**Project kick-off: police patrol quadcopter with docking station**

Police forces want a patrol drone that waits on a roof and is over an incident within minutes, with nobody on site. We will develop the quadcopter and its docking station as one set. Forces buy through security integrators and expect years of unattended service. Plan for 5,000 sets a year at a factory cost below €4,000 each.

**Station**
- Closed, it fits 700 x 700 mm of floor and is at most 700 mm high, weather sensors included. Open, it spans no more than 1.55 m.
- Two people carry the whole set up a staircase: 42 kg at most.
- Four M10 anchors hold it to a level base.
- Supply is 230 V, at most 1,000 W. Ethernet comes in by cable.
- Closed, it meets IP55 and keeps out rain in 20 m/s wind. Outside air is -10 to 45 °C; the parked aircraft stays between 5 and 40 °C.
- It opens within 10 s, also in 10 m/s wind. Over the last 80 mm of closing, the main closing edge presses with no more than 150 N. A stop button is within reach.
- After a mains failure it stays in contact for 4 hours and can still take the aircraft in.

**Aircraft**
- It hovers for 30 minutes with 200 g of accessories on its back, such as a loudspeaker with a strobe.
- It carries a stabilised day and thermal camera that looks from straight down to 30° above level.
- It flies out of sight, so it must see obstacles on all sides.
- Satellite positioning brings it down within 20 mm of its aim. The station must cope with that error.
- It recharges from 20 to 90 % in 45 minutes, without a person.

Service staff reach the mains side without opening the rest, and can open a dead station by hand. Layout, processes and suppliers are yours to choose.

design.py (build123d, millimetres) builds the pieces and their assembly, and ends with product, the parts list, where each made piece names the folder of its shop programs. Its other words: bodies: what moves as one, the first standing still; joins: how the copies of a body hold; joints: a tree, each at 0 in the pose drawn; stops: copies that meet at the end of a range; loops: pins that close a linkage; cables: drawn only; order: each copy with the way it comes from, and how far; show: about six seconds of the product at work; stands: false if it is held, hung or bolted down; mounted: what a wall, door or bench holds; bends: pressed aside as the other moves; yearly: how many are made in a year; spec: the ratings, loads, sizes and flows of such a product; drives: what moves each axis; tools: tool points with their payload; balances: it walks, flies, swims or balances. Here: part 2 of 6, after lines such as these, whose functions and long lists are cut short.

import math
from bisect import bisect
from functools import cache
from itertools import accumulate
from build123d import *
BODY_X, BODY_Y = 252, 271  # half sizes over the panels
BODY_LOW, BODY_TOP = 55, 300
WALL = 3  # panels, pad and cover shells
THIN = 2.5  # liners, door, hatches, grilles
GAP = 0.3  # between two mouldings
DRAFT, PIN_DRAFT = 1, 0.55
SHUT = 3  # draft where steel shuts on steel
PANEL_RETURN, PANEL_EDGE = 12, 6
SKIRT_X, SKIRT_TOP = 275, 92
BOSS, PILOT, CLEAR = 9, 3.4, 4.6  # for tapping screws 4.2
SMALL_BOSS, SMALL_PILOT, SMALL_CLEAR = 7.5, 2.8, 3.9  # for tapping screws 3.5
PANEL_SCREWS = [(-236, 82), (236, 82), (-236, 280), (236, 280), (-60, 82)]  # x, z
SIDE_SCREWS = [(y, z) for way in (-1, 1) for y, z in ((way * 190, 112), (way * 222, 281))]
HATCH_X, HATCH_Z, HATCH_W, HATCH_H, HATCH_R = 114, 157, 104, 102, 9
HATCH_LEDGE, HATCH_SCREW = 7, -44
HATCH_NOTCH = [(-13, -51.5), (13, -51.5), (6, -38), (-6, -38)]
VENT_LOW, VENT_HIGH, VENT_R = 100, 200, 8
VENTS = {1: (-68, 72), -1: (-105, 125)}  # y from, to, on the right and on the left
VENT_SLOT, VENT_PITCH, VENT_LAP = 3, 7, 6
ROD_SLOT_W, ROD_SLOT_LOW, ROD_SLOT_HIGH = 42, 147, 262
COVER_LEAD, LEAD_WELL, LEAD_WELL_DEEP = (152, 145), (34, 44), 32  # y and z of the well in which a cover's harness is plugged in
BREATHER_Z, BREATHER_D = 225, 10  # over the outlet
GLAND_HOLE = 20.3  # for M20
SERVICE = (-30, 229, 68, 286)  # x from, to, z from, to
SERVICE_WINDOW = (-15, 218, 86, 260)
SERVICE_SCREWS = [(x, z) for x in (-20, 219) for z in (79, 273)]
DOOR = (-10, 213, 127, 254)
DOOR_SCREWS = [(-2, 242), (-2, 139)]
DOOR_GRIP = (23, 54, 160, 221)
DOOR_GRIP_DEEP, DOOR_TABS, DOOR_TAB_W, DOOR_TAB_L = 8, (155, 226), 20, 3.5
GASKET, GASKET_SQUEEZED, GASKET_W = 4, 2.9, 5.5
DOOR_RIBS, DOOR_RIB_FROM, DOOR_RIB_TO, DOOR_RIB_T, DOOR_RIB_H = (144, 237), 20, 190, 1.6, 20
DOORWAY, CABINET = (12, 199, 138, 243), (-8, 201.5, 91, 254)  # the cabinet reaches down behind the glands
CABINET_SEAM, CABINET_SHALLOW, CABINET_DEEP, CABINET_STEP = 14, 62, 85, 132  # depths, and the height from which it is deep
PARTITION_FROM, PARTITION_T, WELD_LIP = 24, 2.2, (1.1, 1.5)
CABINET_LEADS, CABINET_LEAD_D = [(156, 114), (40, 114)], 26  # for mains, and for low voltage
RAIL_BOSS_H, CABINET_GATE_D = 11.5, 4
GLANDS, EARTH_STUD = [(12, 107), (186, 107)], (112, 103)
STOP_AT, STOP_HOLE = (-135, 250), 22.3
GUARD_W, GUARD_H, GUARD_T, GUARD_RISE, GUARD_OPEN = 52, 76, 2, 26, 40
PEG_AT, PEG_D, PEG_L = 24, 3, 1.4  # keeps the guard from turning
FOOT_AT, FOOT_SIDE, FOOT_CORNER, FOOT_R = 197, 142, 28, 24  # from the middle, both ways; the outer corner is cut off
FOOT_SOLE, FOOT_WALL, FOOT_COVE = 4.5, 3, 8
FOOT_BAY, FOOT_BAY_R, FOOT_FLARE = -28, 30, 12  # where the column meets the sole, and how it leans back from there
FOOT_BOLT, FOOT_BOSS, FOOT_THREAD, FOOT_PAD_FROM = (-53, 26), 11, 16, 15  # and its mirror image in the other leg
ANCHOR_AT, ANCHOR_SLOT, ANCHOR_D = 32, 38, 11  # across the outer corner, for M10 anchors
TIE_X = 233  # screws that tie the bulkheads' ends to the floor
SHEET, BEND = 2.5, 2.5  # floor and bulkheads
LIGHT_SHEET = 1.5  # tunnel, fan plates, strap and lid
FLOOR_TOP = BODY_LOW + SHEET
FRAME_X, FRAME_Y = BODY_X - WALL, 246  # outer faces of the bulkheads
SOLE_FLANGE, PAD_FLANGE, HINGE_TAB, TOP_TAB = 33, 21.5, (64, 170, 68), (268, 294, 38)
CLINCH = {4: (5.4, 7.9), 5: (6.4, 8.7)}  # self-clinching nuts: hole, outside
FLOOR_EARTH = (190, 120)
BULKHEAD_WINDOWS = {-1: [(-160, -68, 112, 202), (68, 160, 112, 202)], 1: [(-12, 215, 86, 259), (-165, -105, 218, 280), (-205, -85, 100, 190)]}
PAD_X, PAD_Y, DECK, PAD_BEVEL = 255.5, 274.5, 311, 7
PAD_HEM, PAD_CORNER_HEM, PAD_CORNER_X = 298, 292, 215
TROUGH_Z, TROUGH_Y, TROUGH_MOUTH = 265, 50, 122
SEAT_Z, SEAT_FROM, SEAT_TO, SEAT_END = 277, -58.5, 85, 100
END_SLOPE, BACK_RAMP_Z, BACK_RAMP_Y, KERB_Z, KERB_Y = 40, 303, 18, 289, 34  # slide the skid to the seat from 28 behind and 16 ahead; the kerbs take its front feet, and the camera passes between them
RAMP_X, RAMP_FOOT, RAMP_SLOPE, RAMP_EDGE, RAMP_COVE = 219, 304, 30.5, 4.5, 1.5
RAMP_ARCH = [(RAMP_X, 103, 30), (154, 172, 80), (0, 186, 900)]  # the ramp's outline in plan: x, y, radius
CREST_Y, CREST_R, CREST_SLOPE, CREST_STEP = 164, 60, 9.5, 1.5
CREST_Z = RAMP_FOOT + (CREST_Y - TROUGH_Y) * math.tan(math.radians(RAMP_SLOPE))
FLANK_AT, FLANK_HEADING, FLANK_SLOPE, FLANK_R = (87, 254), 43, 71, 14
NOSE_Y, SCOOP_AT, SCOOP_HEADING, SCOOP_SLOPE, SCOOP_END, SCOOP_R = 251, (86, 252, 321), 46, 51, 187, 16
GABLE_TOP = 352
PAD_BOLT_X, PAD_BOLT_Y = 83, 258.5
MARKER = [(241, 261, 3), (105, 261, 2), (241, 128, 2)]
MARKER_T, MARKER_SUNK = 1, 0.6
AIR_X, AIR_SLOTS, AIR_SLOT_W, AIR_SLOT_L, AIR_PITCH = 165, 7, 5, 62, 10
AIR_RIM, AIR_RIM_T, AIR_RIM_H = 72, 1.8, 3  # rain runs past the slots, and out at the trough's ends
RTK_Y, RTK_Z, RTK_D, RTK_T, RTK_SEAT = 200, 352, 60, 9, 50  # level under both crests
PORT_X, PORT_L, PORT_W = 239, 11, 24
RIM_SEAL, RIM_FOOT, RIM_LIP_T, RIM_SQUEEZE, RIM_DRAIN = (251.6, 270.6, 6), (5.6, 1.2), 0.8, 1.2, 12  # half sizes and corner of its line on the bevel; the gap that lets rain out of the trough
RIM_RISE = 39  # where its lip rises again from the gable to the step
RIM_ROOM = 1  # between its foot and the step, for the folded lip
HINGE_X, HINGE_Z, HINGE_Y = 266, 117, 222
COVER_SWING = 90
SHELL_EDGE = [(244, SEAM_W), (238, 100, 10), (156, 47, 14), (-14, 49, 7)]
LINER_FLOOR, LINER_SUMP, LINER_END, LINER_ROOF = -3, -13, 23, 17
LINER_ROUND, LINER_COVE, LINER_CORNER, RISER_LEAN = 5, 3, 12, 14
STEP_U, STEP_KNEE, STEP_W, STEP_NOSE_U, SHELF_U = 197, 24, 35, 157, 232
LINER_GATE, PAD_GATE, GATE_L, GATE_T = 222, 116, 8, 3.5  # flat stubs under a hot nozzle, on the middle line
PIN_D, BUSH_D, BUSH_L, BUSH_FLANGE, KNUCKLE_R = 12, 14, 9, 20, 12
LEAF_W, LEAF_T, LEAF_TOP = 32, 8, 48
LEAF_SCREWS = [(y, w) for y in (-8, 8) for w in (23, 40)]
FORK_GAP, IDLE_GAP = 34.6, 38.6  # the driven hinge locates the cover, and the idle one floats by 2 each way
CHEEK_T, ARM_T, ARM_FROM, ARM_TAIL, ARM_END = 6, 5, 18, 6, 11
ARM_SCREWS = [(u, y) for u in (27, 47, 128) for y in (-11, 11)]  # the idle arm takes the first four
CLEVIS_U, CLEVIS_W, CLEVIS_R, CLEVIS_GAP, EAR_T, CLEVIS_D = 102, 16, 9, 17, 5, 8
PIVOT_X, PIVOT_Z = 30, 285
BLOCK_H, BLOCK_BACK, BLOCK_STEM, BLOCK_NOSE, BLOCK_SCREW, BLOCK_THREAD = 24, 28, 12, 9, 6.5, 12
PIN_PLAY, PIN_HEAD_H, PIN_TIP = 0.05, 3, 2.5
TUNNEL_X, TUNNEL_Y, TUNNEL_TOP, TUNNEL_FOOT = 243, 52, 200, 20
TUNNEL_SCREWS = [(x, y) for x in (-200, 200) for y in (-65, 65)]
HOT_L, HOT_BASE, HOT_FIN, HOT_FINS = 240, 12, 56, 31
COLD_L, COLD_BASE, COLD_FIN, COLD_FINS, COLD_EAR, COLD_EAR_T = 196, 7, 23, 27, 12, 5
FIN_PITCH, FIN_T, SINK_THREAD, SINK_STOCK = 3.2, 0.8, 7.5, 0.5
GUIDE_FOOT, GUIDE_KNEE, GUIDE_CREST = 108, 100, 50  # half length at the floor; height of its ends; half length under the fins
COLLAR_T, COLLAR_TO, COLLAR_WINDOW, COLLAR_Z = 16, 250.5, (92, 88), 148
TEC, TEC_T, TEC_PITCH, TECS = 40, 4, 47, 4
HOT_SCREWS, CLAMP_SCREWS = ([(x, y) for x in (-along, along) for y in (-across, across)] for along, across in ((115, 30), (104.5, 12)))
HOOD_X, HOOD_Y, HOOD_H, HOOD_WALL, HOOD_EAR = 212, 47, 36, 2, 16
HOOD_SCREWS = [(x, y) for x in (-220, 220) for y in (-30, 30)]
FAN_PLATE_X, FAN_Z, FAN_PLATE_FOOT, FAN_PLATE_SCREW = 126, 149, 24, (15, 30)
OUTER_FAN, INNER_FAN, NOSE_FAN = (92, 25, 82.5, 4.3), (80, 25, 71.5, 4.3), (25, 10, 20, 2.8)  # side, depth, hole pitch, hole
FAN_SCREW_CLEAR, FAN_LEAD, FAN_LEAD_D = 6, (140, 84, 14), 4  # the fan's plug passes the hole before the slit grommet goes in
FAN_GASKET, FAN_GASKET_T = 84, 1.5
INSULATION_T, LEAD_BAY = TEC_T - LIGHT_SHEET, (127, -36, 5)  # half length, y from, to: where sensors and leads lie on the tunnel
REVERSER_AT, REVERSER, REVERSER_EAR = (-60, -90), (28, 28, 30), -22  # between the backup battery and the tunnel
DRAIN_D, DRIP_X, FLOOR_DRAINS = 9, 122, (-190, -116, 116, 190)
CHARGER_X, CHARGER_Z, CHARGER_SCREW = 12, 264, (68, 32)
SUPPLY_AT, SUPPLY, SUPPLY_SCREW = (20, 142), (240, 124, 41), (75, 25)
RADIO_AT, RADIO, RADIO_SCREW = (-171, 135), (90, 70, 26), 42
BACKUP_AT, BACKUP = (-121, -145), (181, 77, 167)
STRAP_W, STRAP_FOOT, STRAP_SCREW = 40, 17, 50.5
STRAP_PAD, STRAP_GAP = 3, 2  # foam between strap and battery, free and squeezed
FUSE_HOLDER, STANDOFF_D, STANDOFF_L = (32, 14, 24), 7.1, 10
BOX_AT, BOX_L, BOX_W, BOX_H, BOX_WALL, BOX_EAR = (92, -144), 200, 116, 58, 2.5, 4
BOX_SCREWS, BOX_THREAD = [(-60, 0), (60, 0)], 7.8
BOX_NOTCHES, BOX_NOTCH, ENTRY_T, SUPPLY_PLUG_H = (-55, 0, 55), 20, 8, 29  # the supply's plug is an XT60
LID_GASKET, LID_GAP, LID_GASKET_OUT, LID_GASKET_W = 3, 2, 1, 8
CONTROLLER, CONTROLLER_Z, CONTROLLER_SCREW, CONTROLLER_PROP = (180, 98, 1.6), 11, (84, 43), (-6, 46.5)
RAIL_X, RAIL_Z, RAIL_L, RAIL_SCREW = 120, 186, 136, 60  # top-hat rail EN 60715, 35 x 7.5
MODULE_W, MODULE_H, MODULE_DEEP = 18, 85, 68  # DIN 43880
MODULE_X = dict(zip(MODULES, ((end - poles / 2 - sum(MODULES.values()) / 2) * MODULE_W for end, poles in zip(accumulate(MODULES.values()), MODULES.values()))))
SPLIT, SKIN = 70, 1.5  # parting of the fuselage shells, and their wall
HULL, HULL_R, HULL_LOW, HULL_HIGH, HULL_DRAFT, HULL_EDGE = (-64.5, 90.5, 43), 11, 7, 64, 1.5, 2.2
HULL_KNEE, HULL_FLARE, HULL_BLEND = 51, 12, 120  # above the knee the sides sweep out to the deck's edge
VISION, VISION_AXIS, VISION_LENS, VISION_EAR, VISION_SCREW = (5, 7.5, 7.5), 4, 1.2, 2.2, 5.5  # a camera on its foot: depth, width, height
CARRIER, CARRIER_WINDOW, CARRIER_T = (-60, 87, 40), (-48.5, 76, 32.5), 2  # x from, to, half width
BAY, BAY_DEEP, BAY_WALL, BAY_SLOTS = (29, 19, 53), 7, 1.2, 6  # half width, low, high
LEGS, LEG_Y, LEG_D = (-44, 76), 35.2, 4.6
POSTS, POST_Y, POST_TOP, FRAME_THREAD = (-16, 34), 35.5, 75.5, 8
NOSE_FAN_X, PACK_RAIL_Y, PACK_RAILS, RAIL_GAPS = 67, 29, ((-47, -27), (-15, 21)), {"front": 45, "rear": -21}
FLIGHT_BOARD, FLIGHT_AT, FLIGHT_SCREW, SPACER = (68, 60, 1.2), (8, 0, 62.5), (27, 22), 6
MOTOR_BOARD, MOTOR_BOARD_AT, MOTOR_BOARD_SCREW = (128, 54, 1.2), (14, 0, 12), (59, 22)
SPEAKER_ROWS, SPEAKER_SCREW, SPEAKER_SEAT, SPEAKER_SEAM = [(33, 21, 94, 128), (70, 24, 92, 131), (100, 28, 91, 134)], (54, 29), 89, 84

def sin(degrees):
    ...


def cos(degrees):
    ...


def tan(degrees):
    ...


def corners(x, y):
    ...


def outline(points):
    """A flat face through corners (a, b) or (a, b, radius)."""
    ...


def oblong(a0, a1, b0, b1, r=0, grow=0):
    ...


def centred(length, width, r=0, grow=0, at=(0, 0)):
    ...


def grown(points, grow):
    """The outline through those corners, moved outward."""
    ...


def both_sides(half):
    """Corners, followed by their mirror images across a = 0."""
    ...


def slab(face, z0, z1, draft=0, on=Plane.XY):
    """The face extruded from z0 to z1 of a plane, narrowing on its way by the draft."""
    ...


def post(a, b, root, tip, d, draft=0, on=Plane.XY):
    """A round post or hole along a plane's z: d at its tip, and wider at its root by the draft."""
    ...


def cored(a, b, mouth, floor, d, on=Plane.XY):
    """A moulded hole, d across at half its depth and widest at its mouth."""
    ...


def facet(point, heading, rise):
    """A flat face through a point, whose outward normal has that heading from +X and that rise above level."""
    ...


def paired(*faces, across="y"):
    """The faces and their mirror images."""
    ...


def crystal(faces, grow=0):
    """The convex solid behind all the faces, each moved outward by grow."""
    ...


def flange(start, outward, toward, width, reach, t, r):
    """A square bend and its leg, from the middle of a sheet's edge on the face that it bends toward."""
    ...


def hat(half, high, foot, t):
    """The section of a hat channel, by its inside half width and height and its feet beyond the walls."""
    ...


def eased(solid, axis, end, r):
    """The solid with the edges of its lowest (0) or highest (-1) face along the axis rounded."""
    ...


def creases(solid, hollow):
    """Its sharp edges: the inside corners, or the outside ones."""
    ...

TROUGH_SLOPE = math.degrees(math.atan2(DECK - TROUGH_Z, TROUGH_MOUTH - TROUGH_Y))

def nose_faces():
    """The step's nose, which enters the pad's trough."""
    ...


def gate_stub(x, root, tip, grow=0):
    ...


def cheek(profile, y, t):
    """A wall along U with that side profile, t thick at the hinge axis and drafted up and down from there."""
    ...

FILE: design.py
@cache
def make_arm_casting(clevis):
    """The fork that carries a cover, about the hinge axis; the driven one has ears for the rod."""
    screws, gap = (ARM_SCREWS, FORK_GAP) if clevis else (ARM_SCREWS[:4], IDLE_GAP)
    reach, top, end = KNUCKLE_R * 1.3, LINER_FLOOR + ARM_T, screws[-1][0] + ARM_END
    side = outline([(0, -KNUCKLE_R), (KNUCKLE_R - 4, -KNUCKLE_R, 4), (reach, LINER_FLOOR), (end, LINER_FLOOR), (end, 0), (end - 2, ARM_TAIL, 2), (ARM_FROM, KNUCKLE_R), (0, KNUCKLE_R)]) + Face(Wire.make_circle(KNUCKLE_R))
    ear = outline([(CLEVIS_U - 2 * CLEVIS_R, 0), (CLEVIS_U + 2 * CLEVIS_R, 0), (CLEVIS_U + CLEVIS_R * cos(25), CLEVIS_W + CLEVIS_R * sin(25)), (CLEVIS_U - CLEVIS_R * cos(25), CLEVIS_W + CLEVIS_R * sin(25))]) + Pos(CLEVIS_U, CLEVIS_W) * Face(Wire.make_circle(CLEVIS_R))
    with BuildPart() as arm:
        add(slab(oblong(ARM_FROM, end, -gap / 2 - 2, gap / 2 + 2), LINER_FLOOR, top))
        add([cheek(side.face(), way * (gap + CHEEK_T) / 2, CHEEK_T) for way in (-1, 1)])
        if clevis:
            add([cheek(ear.face(), way * (CLEVIS_GAP + EAR_T) / 2, EAR_T + 0.8) for way in (-1, 1)])
        add([post(u, y, face, 0, CLEAR, SHUT) for u, y in screws for face in (top, LINER_FLOOR)], mode=Mode.SUBTRACT)
    return arm.part


@cache
def make_hinge_arm():
    with BuildPart() as arm:
        add(make_arm_casting(False))
        add(post(0, 0, -40, 40, PIN_D, on=Plane.XZ), mode=Mode.SUBTRACT)
    return arm.part


@cache
def make_drive_arm():
    with BuildPart() as arm:
        add(make_arm_casting(True))
        add([post(0, 0, -40, 40, PIN_D, on=Plane.XZ), post(CLEVIS_U, CLEVIS_W, -16, 16, CLEVIS_D, on=Plane.XZ)], mode=Mode.SUBTRACT)
    return arm.part


def leaf_section():
    back, r = FRAME_X - HINGE_X, KNUCKLE_R
    return [(back, -r, 1), (r, -r, r), (r, r, r), (back + LEAF_T, r, 4), (back + LEAF_T, LEAF_TOP, 2), (back, LEAF_TOP, 1)]


@cache
def make_hinge_bracket():
    """A length of extrusion about the hinge axis, which is its z."""
    with BuildPart() as bracket:
        extrude(outline(leaf_section()), LEAF_W / 2, both=True)
        Hole(BUSH_D / 2)
        add([post(w, z, FRAME_X - HINGE_X, FRAME_X - HINGE_X + LEAF_T, 5, on=Plane.YZ) for z, w in LEAF_SCREWS], mode=Mode.SUBTRACT)
    return bracket.part


BLOCK_SEAT = HINGE_Y - FRAME_Y + SHEET  # from the actuator's middle to the bulkhead


def block_section():
    near, far, stem = -CLEVIS_GAP / 2, CLEVIS_GAP / 2, BLOCK_STEM - BLOCK_BACK
    return [(-BLOCK_BACK, BLOCK_SEAT, 1), (BLOCK_NOSE, BLOCK_SEAT, 1), (BLOCK_NOSE, near, 1), (stem, near, 2), (stem, far, 2), (BLOCK_NOSE, far, 1), (BLOCK_NOSE, far + EAR_T + 2, 1), (-BLOCK_BACK, far + EAR_T + 2, 3)]


@cache
def make_pivot_block():
    """The fork for an actuator's rear eye, about its pin."""
    with BuildPart() as block:
        extrude(outline(block_section()), BLOCK_H / 2, both=True)
        add(post(0, 0, -30, 30, CLEVIS_D, on=Plane.XZ), mode=Mode.SUBTRACT)
        add([post(BLOCK_STEM / 2 - BLOCK_BACK, way * BLOCK_SCREW, -BLOCK_SEAT, -BLOCK_SEAT - BLOCK_THREAD, 5, on=Plane.XZ) for way in (-1, 1)], mode=Mode.SUBTRACT)
    return block.part


CLIPS = {PIN_D: (9, 18.5, 1.1), CLEVIS_D: (6, 12, 0.7)}  # DIN 6799: groove, outside, thickness
PIN_GRIPS = {"hinge": FORK_GAP + 2 * CHEEK_T + 0.3, "idle": IDLE_GAP + 2 * CHEEK_T + 0.3, "clevis": CLEVIS_GAP + 2 * EAR_T + 0.8, "pivot": CLEVIS_GAP / 2 + EAR_T + 2 - BLOCK_SEAT + SHEET + 0.3}


def pin_profile(d, grip):
    """Radius and height of a headed pin, from the head's top to the tip; the head bears on z = 0."""
    r, head, groove, end = (d - PIN_PLAY) / 2, d / 2 + 2, CLIPS[d][0] / 2, -grip - CLIPS[d][2] - 0.05
    return [(0, PIN_HEAD_H), (head - 0.5, PIN_HEAD_H), (head, PIN_HEAD_H - 0.5), (head, 0), (r, 0), (r, -grip), (groove, -grip), (groove, end), (r, end), (r, end - PIN_TIP + 0.8), (r - 0.8, end - PIN_TIP), (0, end - PIN_TIP)]


def turned(profile):
    with BuildPart() as piece:
        with BuildSketch(Plane.XZ):
            add(outline(profile))
        revolve(axis=Axis.Z)
    return piece.part


@cache
def make_hinge_pin():
    return turned(pin_profile(PIN_D, PIN_GRIPS["hinge"]))


@cache
def make_long_hinge_pin():
    return turned(pin_profile(PIN_D, PIN_GRIPS["idle"]))


@cache
def make_clevis_pin():
    return turned(pin_profile(CLEVIS_D, PIN_GRIPS["clevis"]))


@cache
def make_pivot_pin():
    return turned(pin_profile(CLEVIS_D, PIN_GRIPS["pivot"]))


# ---------------------------------------------------------------- body panels: x and y as seen from outside, z outward from the outer face

def panel_skin(inset=0):
    faces = [facet((0, 0, 0), 0, 90), facet((0, BODY_LOW, -PANEL_RETURN), -90, DRAFT), *paired(facet((BODY_X, 0, -PANEL_RETURN), 0, DRAFT), across="x"), facet((0, BODY_TOP + 20, 0), 90, 0), facet((0, 0, -40), 0, -90)]
    solid = crystal(faces, -inset)
    return solid.fillet(PANEL_EDGE - inset, [e for e in solid.edges() if e.center().Z > -30 and e.center().Y < BODY_TOP])


def panel_trim():
    return crystal([facet((0, BODY_TOP, -PANEL_RETURN), -90, -SHUT)]).fuse(crystal([facet((0, 0, -PANEL_RETURN), 0, 90)]))


def blank_panel(way):
    """The front (way -1) or rear (+1) panel before its openings: a shallow tray with bosses that reach the bulkhead."""
    with BuildPart() as panel:
        add(panel_skin())
        add([panel_skin(WALL), panel_trim()], mode=Mode.SUBTRACT)
        add([post(-way * x, z, -1, FRAME_Y - BODY_Y, BOSS, DRAFT) for x, z in PANEL_SCREWS])
        add([cored(-way * x, z, FRAME_Y - BODY_Y, 0.5 - WALL, PILOT - 0.1) for x, z in PANEL_SCREWS], mode=Mode.SUBTRACT)
    return panel.part


def hatch_rebates():
    return [slab(centred(HATCH_W, HATCH_H, HATCH_R, 0.6, (way * HATCH_X, HATCH_Z)), 0, -THIN, DRAFT) for way in (-1, 1)]


def hatch_pilots():
    return [cored(way * HATCH_X, HATCH_Z + HATCH_SCREW, -THIN, -11, SMALL_PILOT) for way in (-1, 1)]


@cache
def make_front_panel():
    with BuildPart() as panel:
        add(blank_panel(-1))
        for x in (-HATCH_X, HATCH_X):
            add(slab(centred(HATCH_W, HATCH_H, HATCH_R, THIN, (x, HATCH_Z)), -1, -2 * THIN, DRAFT))
            add(post(x, HATCH_Z + HATCH_SCREW, -WALL, -13, SMALL_BOSS, DRAFT))
            add(slab(oblong(x - HATCH_W / 2 + HATCH_LEDGE, x + HATCH_W / 2 - HATCH_LEDGE, HATCH_Z + HATCH_SCREW + HATCH_LEDGE, HATCH_Z + HATCH_H / 2 - HATCH_LEDGE, 4), 0, -10), mode=Mode.SUBTRACT)
        add(hatch_rebates() + hatch_pilots(), mode=Mode.SUBTRACT)
    return panel.part


@cache
def make_hatch():
    with BuildPart() as hatch:
        extrude(centred(HATCH_W, HATCH_H, HATCH_R), -THIN)
        extrude(outline(HATCH_NOTCH), -1, mode=Mode.SUBTRACT)
        with Locations((0, HATCH_SCREW, 0)):
            Hole(SMALL_CLEAR / 2)
    return hatch.part


def behind(box):
    """A rectangle of the service face as it is seen from outside."""
    return -box[1], -box[0], box[2], box[3]


def service_rebate():
    return slab(oblong(*behind(SERVICE), 5, 0.6), 0, -THIN, DRAFT)


def service_pilots():
    return [cored(-x, z, -THIN, -12, SMALL_PILOT) for x, z in SERVICE_SCREWS]


def peg_seat(grow=0):
    return post(-STOP_AT[0], STOP_AT[1] + PEG_AT, 0, -PEG_L - 0.6 - grow, PEG_D + GAP + 2 * grow)


@cache
def make_rear_panel():
    with BuildPart() as panel:
        add(blank_panel(1))
        add(slab(oblong(*behind(SERVICE), 5, THIN), -1, -2 * THIN, DRAFT))
        add([post(-x, z, -WALL, -14, SMALL_BOSS, DRAFT) for x, z in SERVICE_SCREWS])
        add([service_rebate(), *service_pilots(), slab(oblong(*behind(SERVICE_WINDOW), 5), 0, -10)], mode=Mode.SUBTRACT)
        with Locations((-STOP_AT[0], STOP_AT[1], 0)):
            Hole(STOP_HOLE / 2)
        add(peg_seat(), mode=Mode.SUBTRACT)
    return panel.part


DOOR_SEAT = -THIN - GASKET_SQUEEZED


def door_rebate(grow=0):
    return slab(oblong(*behind(DOOR), 5, 0.6 + grow), 0, DOOR_SEAT - grow, DRAFT)


def cabinet_plan(grow=0, low=CABINET[2]):
    return oblong(*behind((*CABINET[:2], low, CABINET[3])), 6, grow)


def cabinet_room(grow=0):
    """Deep behind the door, and shallower behind the glands, where the supply lies."""
    return slab(cabinet_plan(grow), -CABINET_SEAM, -CABINET_SHALLOW - grow, DRAFT).fuse(slab(cabinet_plan(grow, CABINET_STEP), -CABINET_SEAM, -CABINET_DEEP - grow, DRAFT)).clean()


def tab_slots():
    return [slab(oblong(-DOOR[1] - DOOR_TAB_L - 1, -DOOR[1] + 8, z - DOOR_TAB_W / 2 - 1, z + DOOR_TAB_W / 2 + 1), -THIN, -12) for z in DOOR_TABS]


@cache
def make_service_box():
    with BuildPart() as box:
        extrude(oblong(*behind(SERVICE), 5), -THIN)
        add([door_rebate(THIN), slab(cabinet_plan(THIN + (CABINET_SEAM - THIN) * tan(DRAFT)), -THIN, -CABINET_SEAM, DRAFT).cut(slab(cabinet_plan(), -CABINET_SEAM, -1, DRAFT))])
        add(slab(cabinet_plan(WELD_LIP[0]) - cabinet_plan(), -CABINET_SEAM, -CABINET_SEAM - WELD_LIP[1]))  # locates the cabinet for welding
        add([door_rebate(), slab(oblong(*behind(DOORWAY), 6), 0, -CABINET_SEAM), *tab_slots()], mode=Mode.SUBTRACT)
        add([post(-x, z, -THIN, DOOR_SEAT, SMALL_BOSS) for x, z in DOOR_SCREWS] + [post(-x, z, DOOR_SEAT - 1, -14, SMALL_BOSS, DRAFT) for x, z in DOOR_SCREWS])
        add([cored(-x, z, -THIN, -12, SMALL_PILOT) for x, z in DOOR_SCREWS], mode=Mode.SUBTRACT)
        for spots, d in ((SERVICE_SCREWS, SMALL_CLEAR), (GLANDS, GLAND_HOLE), ([EARTH_STUD], 5.4)):
            with Locations(*[(-x, z, 0) for x, z in spots]):
                Hole(d / 2)
    return box.part


@cache
def make_cabinet():
    """Welded behind the service box. Two ribs and the devices between them part the mains from the low voltage."""
    parting, rail = MODULE_X["Relay"] - MODULE_W / 2 - RAIL_X, [a - RAIL_X for a in (-RAIL_SCREW, RAIL_SCREW)]
    with BuildPart() as cabinet:
        add(cabinet_room(THIN))
        add([cabinet_room(), slab(cabinet_plan(WELD_LIP[0] + 0.1), -CABINET_SEAM, -CABINET_SEAM - WELD_LIP[1] - 0.1)], mode=Mode.SUBTRACT)
        for low, high in ((CABINET[2] - THIN, RAIL_Z - MODULE_H / 2 - GAP), (RAIL_Z + MODULE_H / 2 + GAP, CABINET[3] + THIN)):
            add(slab(oblong(parting - PARTITION_T / 2, parting + PARTITION_T / 2, low, high), -CABINET_DEEP - 1, -PARTITION_FROM, PIN_DRAFT) & cabinet_room(THIN / 2))
        add([post(x, RAIL_Z, -CABINET_DEEP - 1, -CABINET_DEEP - RAIL_BOSS_H, SMALL_BOSS, DRAFT) for x in rail])
        add(post(-RAIL_X, RAIL_Z, -CABINET_DEEP - 1, -CABINET_DEEP - RAIL_BOSS_H, CABINET_GATE_D, PIN_DRAFT))  # stub of the sprue
        add([cored(x, RAIL_Z, -CABINET_DEEP, -CABINET_DEEP - 9.5, SMALL_PILOT) for x in rail], mode=Mode.SUBTRACT)
        add([post(-x, z, -CABINET_SHALLOW, -CABINET_SHALLOW - THIN, CABINET_LEAD_D) for x, z in CABINET_LEADS], mode=Mode.SUBTRACT)
    return cabinet.part


def door_grip(grow=0):
    return slab(oblong(*behind(DOOR_GRIP), 3, grow), 0, -DOOR_GRIP_DEEP - grow, 5)


@cache
def make_service_door():
    with BuildPart() as door:
        extrude(oblong(*behind(DOOR), 5), -THIN)
        add(door_grip(THIN))
        add(door_grip(), mode=Mode.SUBTRACT)
        for z in DOOR_TABS:  # hooks behind the frame, on which the door swings
            add(slab(oblong(-DOOR[1], -DOOR[1] + 4, z - DOOR_TAB_W / 2, z + DOOR_TAB_W / 2), -1, -THIN - 0.2))
            add(slab(oblong(-DOOR[1] - DOOR_TAB_L, -DOOR[1] + 4, z - DOOR_TAB_W / 2, z + DOOR_TAB_W / 2), -THIN - 0.2, -THIN - 2.2))
        add([slab(oblong(-DOOR_RIB_TO, -DOOR_RIB_FROM, z - DOOR_RIB_T / 2, z + DOOR_RIB_T / 2), -THIN, -THIN - DOOR_RIB_H, PIN_DRAFT) for z in DOOR_RIBS])  # keep it flat on its gasket
        with Locations(*[(-x, z, 0) for x, z in DOOR_SCREWS]):
            Hole(SMALL_CLEAR / 2)
    return door.part


@cache
def make_door_gasket():
    with BuildPart() as gasket:
        extrude(oblong(*behind(DOORWAY), 6, 0.5 + GASKET_W), GASKET)
        extrude(oblong(*behind(DOORWAY), 6, 0.5), GASKET, mode=Mode.SUBTRACT)
    return gasket.part


def guard_room():
    return slab(centred(GUARD_W - 4, GUARD_H - 4, 18), GUARD_RISE + 1, GUARD_T, DRAFT)


def guard_gaps():
    return slab(outline([(-GUARD_OPEN / 2 - 8, GUARD_RISE + 2), (-GUARD_OPEN / 2 + 2, 6, 4), (GUARD_OPEN / 2 - 2, 6, 4), (GUARD_OPEN / 2 + 8, GUARD_RISE + 2)]), -60, 60, on=Plane.YZ)


@cache
def make_stop_guard():
    with BuildPart() as guard:
        add(slab(centred(GUARD_W, GUARD_H, 20), GUARD_RISE, 0, DRAFT))
        add([guard_room(), guard_gaps()], mode=Mode.SUBTRACT)
        Hole(STOP_HOLE / 2)
        add(post(0, PEG_AT, 0, -PEG_L, PEG_D))
    return guard.part


def skirt(grow=0):
    reach, half = SKIRT_X - BODY_X, BODY_Y - PANEL_RETURN - GAP
    return crystal([facet((0, 0, reach), 0, 90), facet((0, BODY_LOW, 0), -90, DRAFT), facet((0, SKIRT_TOP, 0), 90, 5), *paired(facet((half, 0, 0), 0, 45), across="x"), facet((0, 0, -WALL - 20), 0, -90)], grow)


def side_outline():
    half, low = BODY_Y - PANEL_RETURN - GAP, TROUGH_Z - WALL - 1.5
    mouth = TROUGH_Y + 2 + (BODY_TOP - low) * (TROUGH_MOUTH - TROUGH_Y) / (DECK - TROUGH_Z)
    right = [(half, BODY_LOW), (half, BODY_TOP, 2), (mouth, BODY_TOP, 3), (TROUGH_Y + 2, low, 3)]
    return outline(right + [(-p[0], *p[1:]) for p in right[::-1]])


def vent(way):
    return *sorted(way * y for y in VENTS[way]), VENT_LOW, VENT_HIGH


def lead_well(way, grow=0):
    return slab(centred(*LEAD_WELL, 4, grow, (way * COVER_LEAD[0], COVER_LEAD[1])), 0, -LEAD_WELL_DEEP - grow, DRAFT)


def side_panel(way):
    """The right (way +1) or left (-1) panel, with the skirt under the hinges."""
    with BuildPart() as panel:
        extrude(side_outline(), -WALL)
        add(skirt() & crystal([facet((0, 0, 0), 0, -90)]))
        add(skirt(-WALL) & crystal([facet((0, 0, -WALL - 1), 0, -90), *paired(facet((BODY_Y - PANEL_RETURN - 2 * WALL, 0, 0), 0, SHUT), across="x")]), mode=Mode.SUBTRACT)
        with BuildSketch():
            add(oblong(*vent(way), VENT_R, GAP))
            for y in (-HINGE_Y, HINGE_Y):
                add(oblong(y - LEAF_W / 2, y + LEAF_W / 2, HINGE_Z - KNUCKLE_R, HINGE_Z + LEAF_TOP, 0.5, 1))
            with Locations((-way * HINGE_Y, (ROD_SLOT_LOW + ROD_SLOT_HIGH) / 2)):
                SlotOverall(ROD_SLOT_HIGH - ROD_SLOT_LOW, ROD_SLOT_W, rotation=90)
            if way > 0:
                with Locations((0, BREATHER_Z)):
                    Circle(BREATHER_D / 2)
            with Locations(*SIDE_SCREWS):
                Circle(CLEAR / 2)
        extrude(amount=-WALL, mode=Mode.SUBTRACT)
        add(lead_well(way, WALL))
        add([lead_well(way), post(way * COVER_LEAD[0], COVER_LEAD[1], -LEAD_WELL_DEEP, -LEAD_WELL_DEEP - WALL, GLAND_HOLE)], mode=Mode.SUBTRACT)
    return panel.part


@cache
def make_right_panel():
    return side_panel(1)


@cache
def make_left_panel():
    return side_panel(-1)

def grille(way):
    """A field of slots that fills the vent, on a rim that is welded behind the panel."""
    a0, a1, low, high = vent(way)
    columns = round((a1 - a0) / 70)
    pitch = (a1 - a0 - 8) / columns
    with BuildPart() as piece:
        add(slab(oblong(*vent(way), VENT_R), -WALL, 0))
        add(slab(oblong(*vent(way), VENT_R, VENT_LAP), -WALL, -WALL - 2))
        add(slab(oblong(*vent(way), VENT_R, -THIN), -WALL - 2, -THIN), mode=Mode.SUBTRACT)
        with BuildSketch():
            with Locations(((a0 + a1) / 2, (low + high) / 2)), GridLocations(pitch, VENT_PITCH, columns, int((high - low - 10) / VENT_PITCH)):
                SlotOverall(pitch - 5, VENT_SLOT)
        extrude(amount=-WALL, mode=Mode.SUBTRACT)
    return piece.part


@cache
def make_outlet_grille():
    return grille(1)


@cache
def make_inlet_grille():
    return grille(-1)


# ---------------------------------------------------------------- landing pad

def trough(grow=0):
    return crystal([facet((0, 0, TROUGH_Z), 0, -90), *paired(facet((0, TROUGH_Y, TROUGH_Z), 90, TROUGH_SLOPE - 90))], grow)


def crest(grow):
    """The section of a guide ramp, from the wall of the trough over the crest, drawn out along X."""
    low, far = TROUGH_Z - 30, NOSE_Y + 40
    side = [(TROUGH_Y - (RAMP_FOOT - low) * tan(SHUT), low), (TROUGH_Y, RAMP_FOOT, 7), (CREST_Y, CREST_Z, CREST_R), (far, CREST_Z - (far - CREST_Y) * tan(CREST_SLOPE)), (far, low)]
    return slab(grown(side, grow), -400, 400, on=Plane.YZ)


def ramp(grow):
    """A guide ramp, arched from end to end."""
    low = TROUGH_Z - 20
    plan = grown(both_sides([(RAMP_X, 10), *RAMP_ARCH]), grow + (DECK + 25 - low) * tan(SHUT))
    solid = (slab(plan, low, CREST_Z + 10, SHUT) & crest(grow)).solid()
    return solid.fillet(RAMP_EDGE + grow, [e for e in creases(solid, False) if e.center().Z > low + 1])


def mound(grow):
    """Behind a ramp: round shoulders, a nose, and beside it the scoops in which the motors pass."""
    flanks = paired(facet((*FLANK_AT, DECK), FLANK_HEADING, 90 - FLANK_SLOPE), across="x")
    solid = (crest(grow - CREST_STEP) & crystal([*flanks, facet((0, TROUGH_Y + 20, 0), -90, 0), facet((0, 0, TROUGH_Z), 0, -90)], grow)).solid()
    solid = solid.fillet(FLANK_R + grow, [e for e in creases(solid, False) if e.center().Z > DECK and abs(e.center().X) > 1 and e.center().Y > TROUGH_Y + 25])
    scoop = crystal([facet(SCOOP_AT, SCOOP_HEADING + 180, SCOOP_SLOPE - 90), facet((0, SCOOP_END, CREST_Z), -90, -8)], -grow)
    scoop = scoop.fillet(SCOOP_R - grow, [e for e in scoop.edges() if max(abs(v) for v in e.center()) < 590])
    ends = [facet((0, NOSE_Y, DECK), 90, SHUT), *paired(facet((RAMP_X - WALL, 0, DECK), 0, SHUT), across="x")]
    solid = (solid.cut(scoop, scoop.mirror(Plane.YZ)) & crystal(ends, grow)).solid()
    return solid.fillet(RAMP_EDGE + grow, [e for e in creases(solid, False) if e.center().Z > DECK + 3 and e.center().Y > CREST_Y + 6])


@cache
def pad_rim(grow=0, wider=0, lean=0.6):
    """The deck with its bevel, trough and gables, or a face that far outside it, running on down past the hem."""
    rim = [*paired(facet((PAD_X + wider, 0, PAD_HEM), 0, lean), across="x"), *paired(facet((0, PAD_Y + wider, PAD_HEM), 90, lean))]
    deck = crystal([*rim, *paired(facet((PAD_X - PAD_BEVEL, 0, DECK), 0, 45), across="x"), *paired(facet((0, PAD_Y - PAD_BEVEL, DECK), 90, 45)), facet((0, 0, DECK), 0, 90), facet((0, 0, TROUGH_Z - 30), 0, -90)], grow)
    deck = deck.fillet(WALL + 4 + grow, [e for e in deck.edges() if e.bounding_box().size.Z > 40])
    gable = crystal([rim[2], facet((0, NOSE_Y - 30, 0), -90, 0), *paired(facet((0, 0, GABLE_TOP), 0, 45), across="x"), facet((0, 0, PAD_HEM - 8), 0, -90)], grow)
    return deck.cut(trough(-grow)).fuse(gable, gable.mirror(Plane.XZ)).clean()


def seat(grow):
    """The floor over the charger, between the slopes that centre the aircraft along the trough. Water leaves it beside the back ramp and between the kerbs."""
    low, run = facet((0, 0, TROUGH_Z - 30), 0, -90), lambda z: (z - SEAT_Z) / tan(END_SLOPE)
    floor = [facet((0, 0, SEAT_Z), 0, 90), facet((SEAT_FROM - 25, 0, SEAT_Z), 180, 8), facet((SEAT_END, 0, SEAT_Z), 0, 50), *paired(facet((0, TROUGH_Y + 15, 0), 90, 0))]
    back = [facet((SEAT_FROM, 0, SEAT_Z), 0, 90 - END_SLOPE), facet((0, 0, BACK_RAMP_Z), 0, 90), facet((SEAT_FROM - run(BACK_RAMP_Z) - 8, 0, BACK_RAMP_Z), 180, 8), *paired(facet((0, BACK_RAMP_Y, BACK_RAMP_Z), 90, 8))]
    kerb = [facet((SEAT_TO, 0, SEAT_Z), 180, 90 - END_SLOPE), facet((0, 0, KERB_Z), 0, 90), facet((SEAT_TO + run(KERB_Z) + 5, 0, KERB_Z), 0, 8)]
    kerbs = [[*kerb, facet((0, way * KERB_Y, KERB_Z), -way * 90, 8), facet((0, way * (TROUGH_Y + 15), 0), way * 90, 0)] for way in (-1, 1)]
    return [crystal([*faces, low], grow) for faces in (floor, back, *kerbs)]


@cache
def pad_skin(grow=0):
    """The pad's top and rim, or a face that far outside it."""
    hump = ramp(grow).fuse(mound(grow))
    skin = pad_rim(grow).fuse(hump, hump.mirror(Plane.XZ)).clean().solid()
    if not grow:
        skin = skin.fillet(RAMP_COVE, [e for e in creases(skin, True) if e.bounding_box().max.Z < DECK + 0.1 and abs(e.center().X) < RAMP_X + 10 and abs(e.center().Y) < NOSE_Y + 1])
    return skin.fuse(*seat(grow)).clean()


def antenna_seat():
    """A level ring under the rear crest."""
    tube = post(0, RTK_Y, CREST_Z, RTK_Z, RTK_SEAT, DRAFT).cut(post(0, RTK_Y, RTK_Z, CREST_Z, RTK_SEAT - 3.4, DRAFT))
    return tube & crest(-CREST_STEP - WALL / 2)


def below_hem():
    """All that lies under the pad's rim."""
    drop = DECK - PAD_HEM
    notch = crystal([facet((0, 0, PAD_CORNER_HEM), 0, 90)]).cut(trough(drop))
    middle = crystal([facet((0, 0, PAD_HEM), 0, 90), *paired(facet((PAD_CORNER_X, 0, PAD_HEM), 0, 70), across="x"), facet((0, PAD_Y - 20, 0), -90, 0), facet((0, 0, PAD_CORNER_HEM - 5), 0, -90)])
    return notch.fuse(middle, middle.mirror(Plane.XZ)).clean()


CHARGER_SCREWS = [(CHARGER_X + x, y) for x, y in corners(*CHARGER_SCREW)]


@cache
def make_landing_pad():
    with BuildPart() as pad:
        add(pad_skin())
        add([pad_skin(-WALL), below_hem()], mode=Mode.SUBTRACT)
        for a, b in corners(1, 1):
            add(slab(outline([(a * x, b * y, r) for x, y, r in MARKER]), DECK, DECK - MARKER_SUNK), mode=Mode.SUBTRACT)
            add(post(a * PAD_BOLT_X, b * PAD_BOLT_Y, DECK - 1, BODY_TOP + SHEET, 11, DRAFT))
            add(cored(a * PAD_BOLT_X, b * PAD_BOLT_Y, BODY_TOP, DECK, 5.8), mode=Mode.SUBTRACT)
        add([post(x, y, SEAT_Z - 1, CHARGER_Z, SMALL_BOSS, DRAFT) for x, y in CHARGER_SCREWS])
        add(gate_stub(PAD_GATE, TROUGH_Z - 1, TROUGH_Z - DECK + PAD_HEM))
        add([antenna_seat(), antenna_seat().mirror(Plane.XZ)])
        add([slab(centred(AIR_RIM, AIR_RIM, 4, at=(x, 0)) - centred(AIR_RIM, AIR_RIM, 4, -AIR_RIM_T, (x, 0)), TROUGH_Z, TROUGH_Z + AIR_RIM_H) for x in (-AIR_X, AIR_X)])
        add([cored(x, y, CHARGER_Z, SEAT_Z - WALL, SMALL_PILOT) for x, y in CHARGER_SCREWS], mode=Mode.SUBTRACT)
        with BuildSketch(Plane.XY.offset(TROUGH_Z)):  # supply and return air
            with Locations((-AIR_X, 0), (AIR_X, 0)), GridLocations(AIR_PITCH, 0, AIR_SLOTS, 1):
                SlotOverall(AIR_SLOT_L, AIR_SLOT_W, rotation=90)
        extrude(amount=-WALL, mode=Mode.SUBTRACT)
        add([slab(centred(PORT_L, PORT_W, 2, at=(x, 0)), TROUGH_Z, TROUGH_Z - 1) for x in (-PORT_X, PORT_X)], mode=Mode.SUBTRACT)
    return pad.part


@cache
def make_corner_marker():
    with BuildPart() as marker:
        with BuildSketch():
            add(outline(MARKER))
            offset(amount=-GAP)
        extrude(amount=MARKER_T)
    return marker.part


def under_cover(grow):
    """All that lies under the bumpers of the shut right cover, and beyond them under its step or that far into it."""
    shut = lambda faces: [((SHUT_COVER * Pos(point)).position, (Rot(0, -COVER_SWING, 0) * Pos(normal)).position) for point, normal in faces]
    step = crystal([*shut(facet((STEP_U, 0, STEP_KNEE), 0, -lean) for lean in (DRAFT, RISER_LEAN)), facet((RIM_RISE, 0, DECK), 180, 45), facet((0, 0, TROUGH_Z - 40), 0, -90)], grow)
    gable = crystal([facet((0, 0, HINGE_Z + SHELL_EDGE[0][0] - WALL / cos(45) - GAP), 0, 45), facet((0, 0, DECK), 0, -90)])
    return step.cut(crystal(shut(nose_faces()), -grow)).fuse(gable).clean()


def rim_track(width):
    x, y, r, half = *RIM_SEAL, width / 2
    return outline([(0.1, -y - half), (x + half, -y - half, r + half), (x + half, y + half, r + half), (0.1, y + half), (0.1, y - half), (x - half, y - half, r - half), (x - half, half - y, r - half), (0.1, half - y)])


@cache
def make_rim_seal():
    """The dark rim on one half of the pad: a foot on bevel, trough and gable, and a lip that meets the bumpers and that the liner's step presses aside; 40 Shore A."""
    width, t = RIM_FOOT
    with BuildPart() as seal:
        add((slab(rim_track(width), TROUGH_Z - 10, CREST_Z) & pad_rim(t) & under_cover(-RIM_ROOM)).cut(pad_rim()))
        add((slab(rim_track(RIM_LIP_T), TROUGH_Z - 10, CREST_Z) & under_cover(RIM_SQUEEZE)).cut(pad_rim(t / 2)))
        add(slab(centred(2 * width, RIM_DRAIN, at=(RIM_SEAL[0], 0)), TROUGH_Z + t, DECK), mode=Mode.SUBTRACT)
    return seal.part


# ---------------------------------------------------------------- base brackets and frame

FOOT_SPOTS = [FOOT_BOLT, FOOT_BOLT[::-1]]


def foot_form(inset=0):
    half, cut = FOOT_SIDE / 2, FOOT_SIDE / 2 - FOOT_CORNER
    return slab(grown([(-half, -half, FOOT_R), (half, -half, FOOT_R), (half, cut, 8), (cut, half, 8), (-half, half, FOOT_R)], -inset), 0, BODY_LOW, DRAFT)


def foot_bay(low, grow=0):
    """The open corner over the sole, from that height up."""
    top = BODY_LOW + 1
    return slab(oblong(FOOT_BAY, 200, FOOT_BAY, 200, FOOT_BAY_R, grow + (top - FOOT_SOLE) * tan(FOOT_FLARE)), top, low, FOOT_FLARE)


def foot_hollow(grow=0):
    """Cored from below; it is open to the floor too, but for a pad at the end of each leg."""
    room = foot_form(FOOT_WALL - grow).cut(foot_bay(-1, FOOT_WALL - grow))
    pad = crystal([facet((0, 0, BODY_LOW - FOOT_WALL + grow), 0, -90), facet((0, FOOT_PAD_FROM + grow, BODY_LOW), -90, -SHUT)])
    room = room.cut(pad, pad.mirror(Plane((0, 0, 0), z_dir=(1, -1, 0)))).solid()
    return room.fillet(1 + grow, [e for e in creases(room, False) if 1 < e.center().Z < BODY_LOW - FOOT_WALL + grow + 0.1])


def foot_pins():
    return [post(x, y, BODY_LOW - FOOT_THREAD, BODY_LOW, 4, DRAFT) for x, y in FOOT_SPOTS]


@cache
def make_foot_casting():
    """A hollow column round the two inner sides, which flares out to a sole with the slot for the anchor. Its outer corner looks to +X +Y."""
    slot = Rot(0, 0, -45) * centred(ANCHOR_SLOT + 0.5, ANCHOR_D + 0.5, ANCHOR_D / 2 + 0.25)
    with BuildPart() as foot:
        add(foot_form())
        add([eased(foot_bay(FOOT_SOLE), Axis.Z, 0, FOOT_COVE), foot_hollow()], mode=Mode.SUBTRACT)
        add([post(x, y, BODY_LOW, BODY_LOW - FOOT_THREAD, FOOT_BOSS, 1.5) for x, y in FOOT_SPOTS])
        add(foot_pins() + [slab(Pos(ANCHOR_AT, ANCHOR_AT) * slot, FOOT_SOLE, 0, SHUT)], mode=Mode.SUBTRACT)
    return foot.part


@cache
def make_base_bracket():
    with BuildPart() as foot:
        add(make_foot_casting())
        with Locations(*[(x, y, BODY_LOW) for x, y in FOOT_SPOTS]):
            Hole(3, FOOT_THREAD)
    return foot.part


FOOT_BOLTS = [spot for x, y in FOOT_SPOTS for spot in corners(FOOT_AT + x, FOOT_AT + y)]
TIE_SCREWS = corners(TIE_X, FOOT_AT + FOOT_BOLT[1])
FAN_PLATE_SCREWS = [(a * (FAN_PLATE_X + FAN_PLATE_SCREW[0]), b * FAN_PLATE_SCREW[1]) for a, b in corners(1, 1)]
STRAP_SCREWS = [(BACKUP_AT[0], BACKUP_AT[1] + y) for y in (-STRAP_SCREW, STRAP_SCREW)]
RADIO_SCREWS = [(RADIO_AT[0], RADIO_AT[1] + y) for y in (-RADIO_SCREW, RADIO_SCREW)]
BOX_FLOOR_SCREWS = [(BOX_AT[0] + x, BOX_AT[1] + y) for x, y in BOX_SCREWS]
SUPPLY_SCREWS = [(SUPPLY_AT[0] + x, SUPPLY_AT[1] + y) for x, y in corners(*SUPPLY_SCREW)]
REVERSER_SCREW = (REVERSER_AT[0] - REVERSER_EAR, REVERSER_AT[1])
FLOOR_NUTS = TUNNEL_SCREWS + FAN_PLATE_SCREWS + STRAP_SCREWS + RADIO_SCREWS + [REVERSER_SCREW]
BACKUP_STOPS = [(BACKUP_AT[0] + x, BACKUP_AT[1] + y) for x, y in corners((BACKUP[0] + STANDOFF_D) / 2 + 0.6, 30)]


@cache
def make_floor():
    with BuildPart() as floor:
        with BuildSketch():
            RectangleRounded(2 * FRAME_X - 1, 2 * (BODY_Y - PANEL_RETURN) - 1, 3)
            for spots, d in ((FOOT_BOLTS, 7), (SUPPLY_SCREWS, 4.5), (BOX_FLOOR_SCREWS, CLEAR), (BACKUP_STOPS, STANDOFF_D), ([(x, 0) for x in FLOOR_DRAINS], DRAIN_D), (FLOOR_NUTS, CLINCH[4][0]), ([FLOOR_EARTH, *TIE_SCREWS], CLINCH[5][0])):
                with Locations(*spots):
                    Circle(d / 2, mode=Mode.SUBTRACT)
        extrude(amount=SHEET)
    return floor.part


def bulkhead(way):
    """The front (way -1) or rear (+1) bulkhead, as seen from outside: it carries the hinges, the panels and the pad."""
    turn = SHEET + BEND
    half, low, top = FRAME_X - turn, FLOOR_TOP + turn, BODY_TOP - BEND
    with BuildPart() as plate:
        with BuildSketch():
            add(oblong(-half, half, low, top))
            for x0, x1, z0, z1 in BULKHEAD_WINDOWS[way]:
                add(oblong(*sorted((-way * x0, -way * x1)), z0, z1, 8), mode=Mode.SUBTRACT)
            with Locations(*[(-way * x, z) for x, z in PANEL_SCREWS]):
                Circle(CLEAR / 2 + 0.2, mode=Mode.SUBTRACT)
            if way < 0:
                with Locations((-PIVOT_X, PIVOT_Z), (PIVOT_X, PIVOT_Z)):
                    Circle(CLEVIS_D / 2 + 0.2, mode=Mode.SUBTRACT)
                with Locations((0, PIVOT_Z)), Locations(*corners(PIVOT_X - BLOCK_BACK + BLOCK_STEM / 2, BLOCK_SCREW)):
                    Circle(2.75, mode=Mode.SUBTRACT)
        extrude(amount=-SHEET)
        inward = (0, 0, -1)
        add(flange((0, low, -SHEET), (0, -1, 0), inward, 2 * half - 4, SOLE_FLANGE, SHEET, BEND))
        add(flange((0, top, 0), (0, 1, 0), (0, 0, 1), 2 * half - 8, PAD_FLANGE, SHEET, BEND))
        for side in (-1, 1):
            for z0, z1, reach in (HINGE_TAB, TOP_TAB):
                add(flange((side * half, (z0 + z1) / 2, -SHEET), (side, 0, 0), inward, z1 - z0, reach, SHEET, BEND))
            add(post(side * PAD_BOLT_X, FRAME_Y - PAD_BOLT_Y, BODY_TOP - 1, BODY_TOP + 5, CLINCH[5][0], on=Plane((0, 0, 0), (1, 0, 0), (0, 1, 0))), mode=Mode.SUBTRACT)
        add([post(z, HINGE_Y + y - FRAME_Y, -300, 300, 5.5, on=Plane.YZ) for y, z in [(y, HINGE_Z + w) for y, w in LEAF_SCREWS]], mode=Mode.SUBTRACT)
        add([post(z, y - FRAME_Y, -300, 300, CLINCH[4][0], on=Plane.YZ) for y, z in SIDE_SCREWS if y > 0], mode=Mode.SUBTRACT)
        add([post(x, y - FRAME_Y, -FLOOR_TOP + 1, -FLOOR_TOP - 5, d, on=Plane.XZ) for points, d in ((FOOT_BOLTS[:4], 7), (TIE_SCREWS, 5.5)) for x, y in points if y > 0], mode=Mode.SUBTRACT)
    return plate.part


@cache
def make_front_bulkhead():
    return bulkhead(-1)


@cache
def make_rear_bulkhead():
    return bulkhead(1)


# ---------------------------------------------------------------- cooler and controller

TEC_LOW = TUNNEL_TOP - LIGHT_SHEET


@cache
def make_tunnel_half():
    """Two of them lead outside air from vent to vent; the hot sink that they carry ties them together."""
    with BuildPart() as tunnel:
        add(slab(Pos(0, FLOOR_TOP) * hat(TUNNEL_Y, TEC_LOW - FLOOR_TOP, TUNNEL_FOOT, LIGHT_SHEET), -TUNNEL_X, TUNNEL_X, on=Plane.YZ))
        add(post(*FAN_LEAD[:2], 0, 2 * TUNNEL_Y, FAN_LEAD[2], on=Plane.XZ), mode=Mode.SUBTRACT)
        with BuildSketch():
            with GridLocations(TEC_PITCH, 0, TECS, 1):  # a nest for each cooling module
                RectangleRounded(TEC + 1, TEC + 1, 0.5)
            for spots, d in ((HOT_SCREWS, 4.5), (CLAMP_SCREWS, 6), (HOOD_SCREWS, SMALL_PILOT), (TUNNEL_SCREWS, CLEAR + 0.4), ([(-DRIP_X, 0), (DRIP_X, 0)], DRAIN_D)):
                with Locations(*spots):
                    Circle(d / 2)
        extrude(amount=TUNNEL_TOP, mode=Mode.SUBTRACT)
        split(bisect_by=Plane.XZ.offset(GAP / 2))
    return tunnel.part


@cache
def make_fan_plate():
    side, _, pitch, _ = OUTER_FAN
    t, middle = LIGHT_SHEET, FAN_Z - FLOOR_TOP
    with BuildPart() as plate:
        with BuildSketch():
            add(outline([(1 - TUNNEL_Y, 2 * t), (TUNNEL_Y - 1, 2 * t), (TUNNEL_Y - 1, TEC_LOW - FLOOR_TOP - 0.5, 3), (1 - TUNNEL_Y, TEC_LOW - FLOOR_TOP - 0.5, 3)]))
            with Locations((0, middle)):
                Circle(side / 2 - 2, mode=Mode.SUBTRACT)
                with Locations((-pitch / 2, -pitch / 2), (pitch / 2, pitch / 2)):
                    Circle(FAN_SCREW_CLEAR / 2, mode=Mode.SUBTRACT)
        extrude(amount=t)
        add(flange((0, 2 * t, t), (0, -1, 0), (0, 0, 1), 2 * TUNNEL_Y - 2, FAN_PLATE_FOOT, t, t))
        add([post(y, FAN_PLATE_SCREW[0], 1, -t - 1, CLEAR + 0.4, on=Plane.XZ) for y in (-FAN_PLATE_SCREW[1], FAN_PLATE_SCREW[1])], mode=Mode.SUBTRACT)
    return plate.part


def sink_width(fins):
    return (fins - 1) * FIN_PITCH + FIN_T


def skived(length, base, fin, fins):
    """A base with its flat face on z = 0, and fins that run along x."""
    with BuildPart() as sink:
        extrude(centred(length, sink_width(fins)), base)
        with BuildSketch(Plane.XY.offset(base)), GridLocations(0, FIN_PITCH, 1, fins):
            Rectangle(length, FIN_T)
        extrude(amount=fin)
    return sink.part


@cache
def make_hot_sink():
    with BuildPart() as sink:
        add(skived(HOT_L, HOT_BASE, HOT_FIN, HOT_FINS))
        add([post(x, y, 0, SINK_THREAD, 4) for x, y in HOT_SCREWS + CLAMP_SCREWS], mode=Mode.SUBTRACT)
    return sink.part


@cache
def make_cold_sink():
    with BuildPart() as sink:
        add(skived(COLD_L, COLD_BASE, COLD_FIN, COLD_FINS))
        extrude(centred(COLD_L + 2 * COLD_EAR, sink_width(COLD_FINS)), COLD_EAR_T)
        add([post(x, y, 0, COLD_EAR_T, 4.5) for x, y in CLAMP_SCREWS], mode=Mode.SUBTRACT)
    return sink.part


@cache
def make_air_guide():
    """Fills the tunnel under the hot sink, and leads the air up between its fins."""
    knee, crest = GUIDE_KNEE - FLOOR_TOP, TEC_LOW - HOT_BASE - HOT_FIN - 0.5 - FLOOR_TOP
    with BuildPart() as guide:
        extrude(centred(2 * GUIDE_FOOT, 2 * TUNNEL_Y - 1, 5), crest, taper=DRAFT)
        add([slab(outline([(way * GUIDE_FOOT, knee), (way * GUIDE_FOOT, crest), (way * GUIDE_CREST, crest)]), -TUNNEL_Y, TUNNEL_Y, on=Plane.XZ) for way in (-1, 1)], mode=Mode.SUBTRACT)
    return guide.part


@cache
def make_duct_insulation():
    """Parts the cabin air from the hot roof of the tunnel; modules, sensors and leads lie in its bay."""
    x, y, nest, (end, low, high) = HOOD_X - HOOD_WALL - 0.5, HOOD_Y - HOOD_WALL - 0.5, ((TECS - 1) * TEC_PITCH + TEC) / 2 + 2, LEAD_BAY
    right = [(x, y, 4), (x, -y, 4), (nest, -y, 1), (nest, low, 1), (end, low, 1), (end, high, 1), (nest, high, 1), (nest, TEC / 2 + 1, 1)]
    with BuildPart() as sheet:
        with BuildSketch():
            add(outline(right + [(-p[0], *p[1:]) for p in right[::-1]]))
            for spots, d in ((HOT_SCREWS, 9), (CLAMP_SCREWS, 6)):
                with Locations(*[spot for spot in spots if spot[1] > high]):
                    Circle(d / 2, mode=Mode.SUBTRACT)
        extrude(amount=INSULATION_T)
    return sheet.part


@cache
def make_fan_gasket():
    """Closes the gap between an inner fan and the pad."""
    with BuildPart() as gasket:
        extrude(centred(FAN_GASKET, FAN_GASKET, 4), FAN_GASKET_T)
        Hole(INNER_FAN[0] / 2 - 2)
    return gasket.part


def collar_window():
    return slab(centred(*COLLAR_WINDOW, 6, at=(0, COLLAR_Z)), 0, COLLAR_T, DRAFT)


@cache
def make_vent_collar():
    """Closes the tunnel's mouth against the grille, so that no warm air turns back inside the body."""
    with BuildPart() as collar:
        extrude(oblong(-TUNNEL_Y, TUNNEL_Y, FLOOR_TOP, TEC_LOW, 3), COLLAR_T, taper=DRAFT)
        add(collar_window(), mode=Mode.SUBTRACT)
    return collar.part


def hood_room(grow=0):
    return slab(centred(2 * HOOD_X, 2 * HOOD_Y, 6, grow - HOOD_WALL), 0, HOOD_H - HOOD_WALL + grow, 1.5)


def hood_notch():
    return slab(outline([(-9, -1), (9, -1), (6, 9, 3), (-6, 9, 3)]), HOOD_Y - 6, HOOD_Y + 6, on=Plane.XZ)


@cache
def make_cold_hood():
    """Leads cabin air from one fan over the cold sink to the other."""
    side, _, pitch, _ = INNER_FAN
    with BuildPart() as hood:
        add(hood_room(HOOD_WALL))
        extrude(centred(2 * (HOOD_X + HOOD_EAR), 2 * HOOD_Y - 14, 4), HOOD_WALL)
        add([hood_room(), hood_notch()], mode=Mode.SUBTRACT)
        with Locations((-AIR_X, 0, 0), (AIR_X, 0, 0)):
            Hole(side / 2 - 2)
            with Locations((-pitch / 2, -pitch / 2, 0), (pitch / 2, pitch / 2, 0)):
                Hole(FAN_SCREW_CLEAR / 2)
        with Locations(*HOOD_SCREWS):
            Hole(SMALL_CLEAR / 2 + 0.5)
    return hood.part


@cache
def make_battery_strap():
    with BuildPart() as strap:
        add(slab(hat(BACKUP[1] / 2 + 0.5, BACKUP[2] + STRAP_GAP, STRAP_FOOT, LIGHT_SHEET), -STRAP_W / 2, STRAP_W / 2, on=Plane.YZ))
        with Locations((0, -STRAP_SCREW, 0), (0, STRAP_SCREW, 0)):
            Hole(CLEAR / 2 + 0.2)
    return strap.part


LID_SCREWS = corners(BOX_L / 2 + BOX_EAR, BOX_W / 2 - 16)


def box_room():
    return eased(slab(centred(BOX_L, BOX_W, 8, -BOX_WALL), BOX_H, BOX_WALL, 1.5), Axis.Z, 0, 1)


def notch_line(x=0):
    half = BOX_NOTCH / 2
    return [(x - half - 2, BOX_H + 1), (x - half, BOX_H - BOX_NOTCH, 6), (x + half, BOX_H - BOX_NOTCH, 6), (x + half + 2, BOX_H + 1)]


def box_notches():
    return [slab(outline(notch_line(x)), -BOX_W / 2 - 6, -BOX_W / 2 + 6, on=Plane.XZ) for x in BOX_NOTCHES]


def box_pilots():
    return [post(x, y, CONTROLLER_Z, BOX_WALL, SMALL_PILOT - 0.2, 1.5) for x, y in corners(*CONTROLLER_SCREW)]


@cache
def make_controller_box():
    with BuildPart() as box:
        add(slab(centred(BOX_L, BOX_W, 8), BOX_H, 0, 1.5))
        add([slab(centred(13, 9, 4.5, at=(x - math.copysign(2, x), y)), BOX_H, BOX_H - 7, 2) for x, y in LID_SCREWS])
        add([post(x, y, BOX_H, BOX_H + LID_GAP, 5.6, 2) for x, y in LID_SCREWS])  # stops for the lid's gasket
        add([box_room(), *box_notches()], mode=Mode.SUBTRACT)
        add([post(x, y, 1, CONTROLLER_Z, SMALL_BOSS, 2) for x, y in corners(*CONTROLLER_SCREW)] + [post(*CONTROLLER_PROP, 1, CONTROLLER_Z, 4, 2)])
        add([post(x, y, 1, BOX_THREAD + 1.6, BOSS - 1, 2) for x, y in BOX_SCREWS])  # blind, so that no hole passes the gasket
        add(box_pilots() + [post(x, y, BOX_H - 7, BOX_H + LID_GAP, SMALL_PILOT - 0.1, 1.5) for x, y in LID_SCREWS] + [post(x, y, 0, BOX_THREAD, PILOT - 0.2, 1.5) for x, y in BOX_SCREWS], mode=Mode.SUBTRACT)
    return box.part


@cache
def make_lid_gasket():
    with BuildPart() as gasket:
        extrude(centred(BOX_L, BOX_W, 8, LID_GASKET_OUT), LID_GASKET)
        extrude(centred(BOX_L, BOX_W, 8, LID_GASKET_OUT - LID_GASKET_W), LID_GASKET, mode=Mode.SUBTRACT)
    return gasket.part


@cache
def make_controller_lid():
    with BuildPart() as lid:
        with BuildSketch():
            RectangleRounded(BOX_L + 2 * BOX_EAR + 12, BOX_W + 2, 8)
            with Locations(*LID_SCREWS):
                Circle(SMALL_CLEAR / 2 + 0.2, mode=Mode.SUBTRACT)
        extrude(amount=LIGHT_SHEET)
    return lid.part


def bare_board(size, screw, hole):
    with BuildPart() as board:
        with BuildSketch():
            RectangleRounded(size[0], size[1], 3)
            with Locations(*corners(*screw)):
                Circle(hole / 2, mode=Mode.SUBTRACT)
        extrude(amount=size[2])
    return board.part


@cache
def make_controller_board():
    return bare_board(CONTROLLER, CONTROLLER_SCREW, SMALL_CLEAR)


# ---------------------------------------------------------------- fuselage

PAST = 0.4  # half shells are lofted this far past their parting, and cut back to it
PROW = Plane((HULL[1], 0, HULL_HIGH), (0, 1, 0), (cos(HULL_DRAFT), 0, -sin(HULL_DRAFT)))  # the hull's front face; z points out
BAY_AT = Plane(PROW.location * Pos(0, (BAY[1] + BAY[2]) / 2 - HULL_HIGH, 0))
LEG_SPOTS = [(x, y) for x in LEGS for y in (-LEG_Y, LEG_Y)]
HULL_FLOOR = HULL_LOW + SKIN
CARRIER_TOP = HULL_FLOOR + CARRIER_T
EYE_Z = CARRIER_TOP + VISION_AXIS
POST_SPOTS = [(x, y) for x in POSTS for y in (-POST_Y, POST_Y)]
FLIGHT_SPOTS = [(FLIGHT_AT[0] + x, y) for x, y in corners(*FLIGHT_SCREW)]
MOTOR_BOARD_SPOTS = [(MOTOR_BOARD_AT[0] + x, y) for x, y in corners(*MOTOR_BOARD_SCREW)]
NOSE_FAN_SPOTS = [(NOSE_FAN_X + way * NOSE_FAN[2] / 2, way * NOSE_FAN[2] / 2) for way in (-1, 1)]
SPEAKER_SPOTS = [(SPEAKER_SCREW[0], way * SPEAKER_SCREW[1]) for way in (-1, 1)]


def hull_side(z):
    return HULL[2] + (z - HULL_KNEE) * tan(HULL_FLARE if z > HULL_KNEE else HULL_DRAFT)
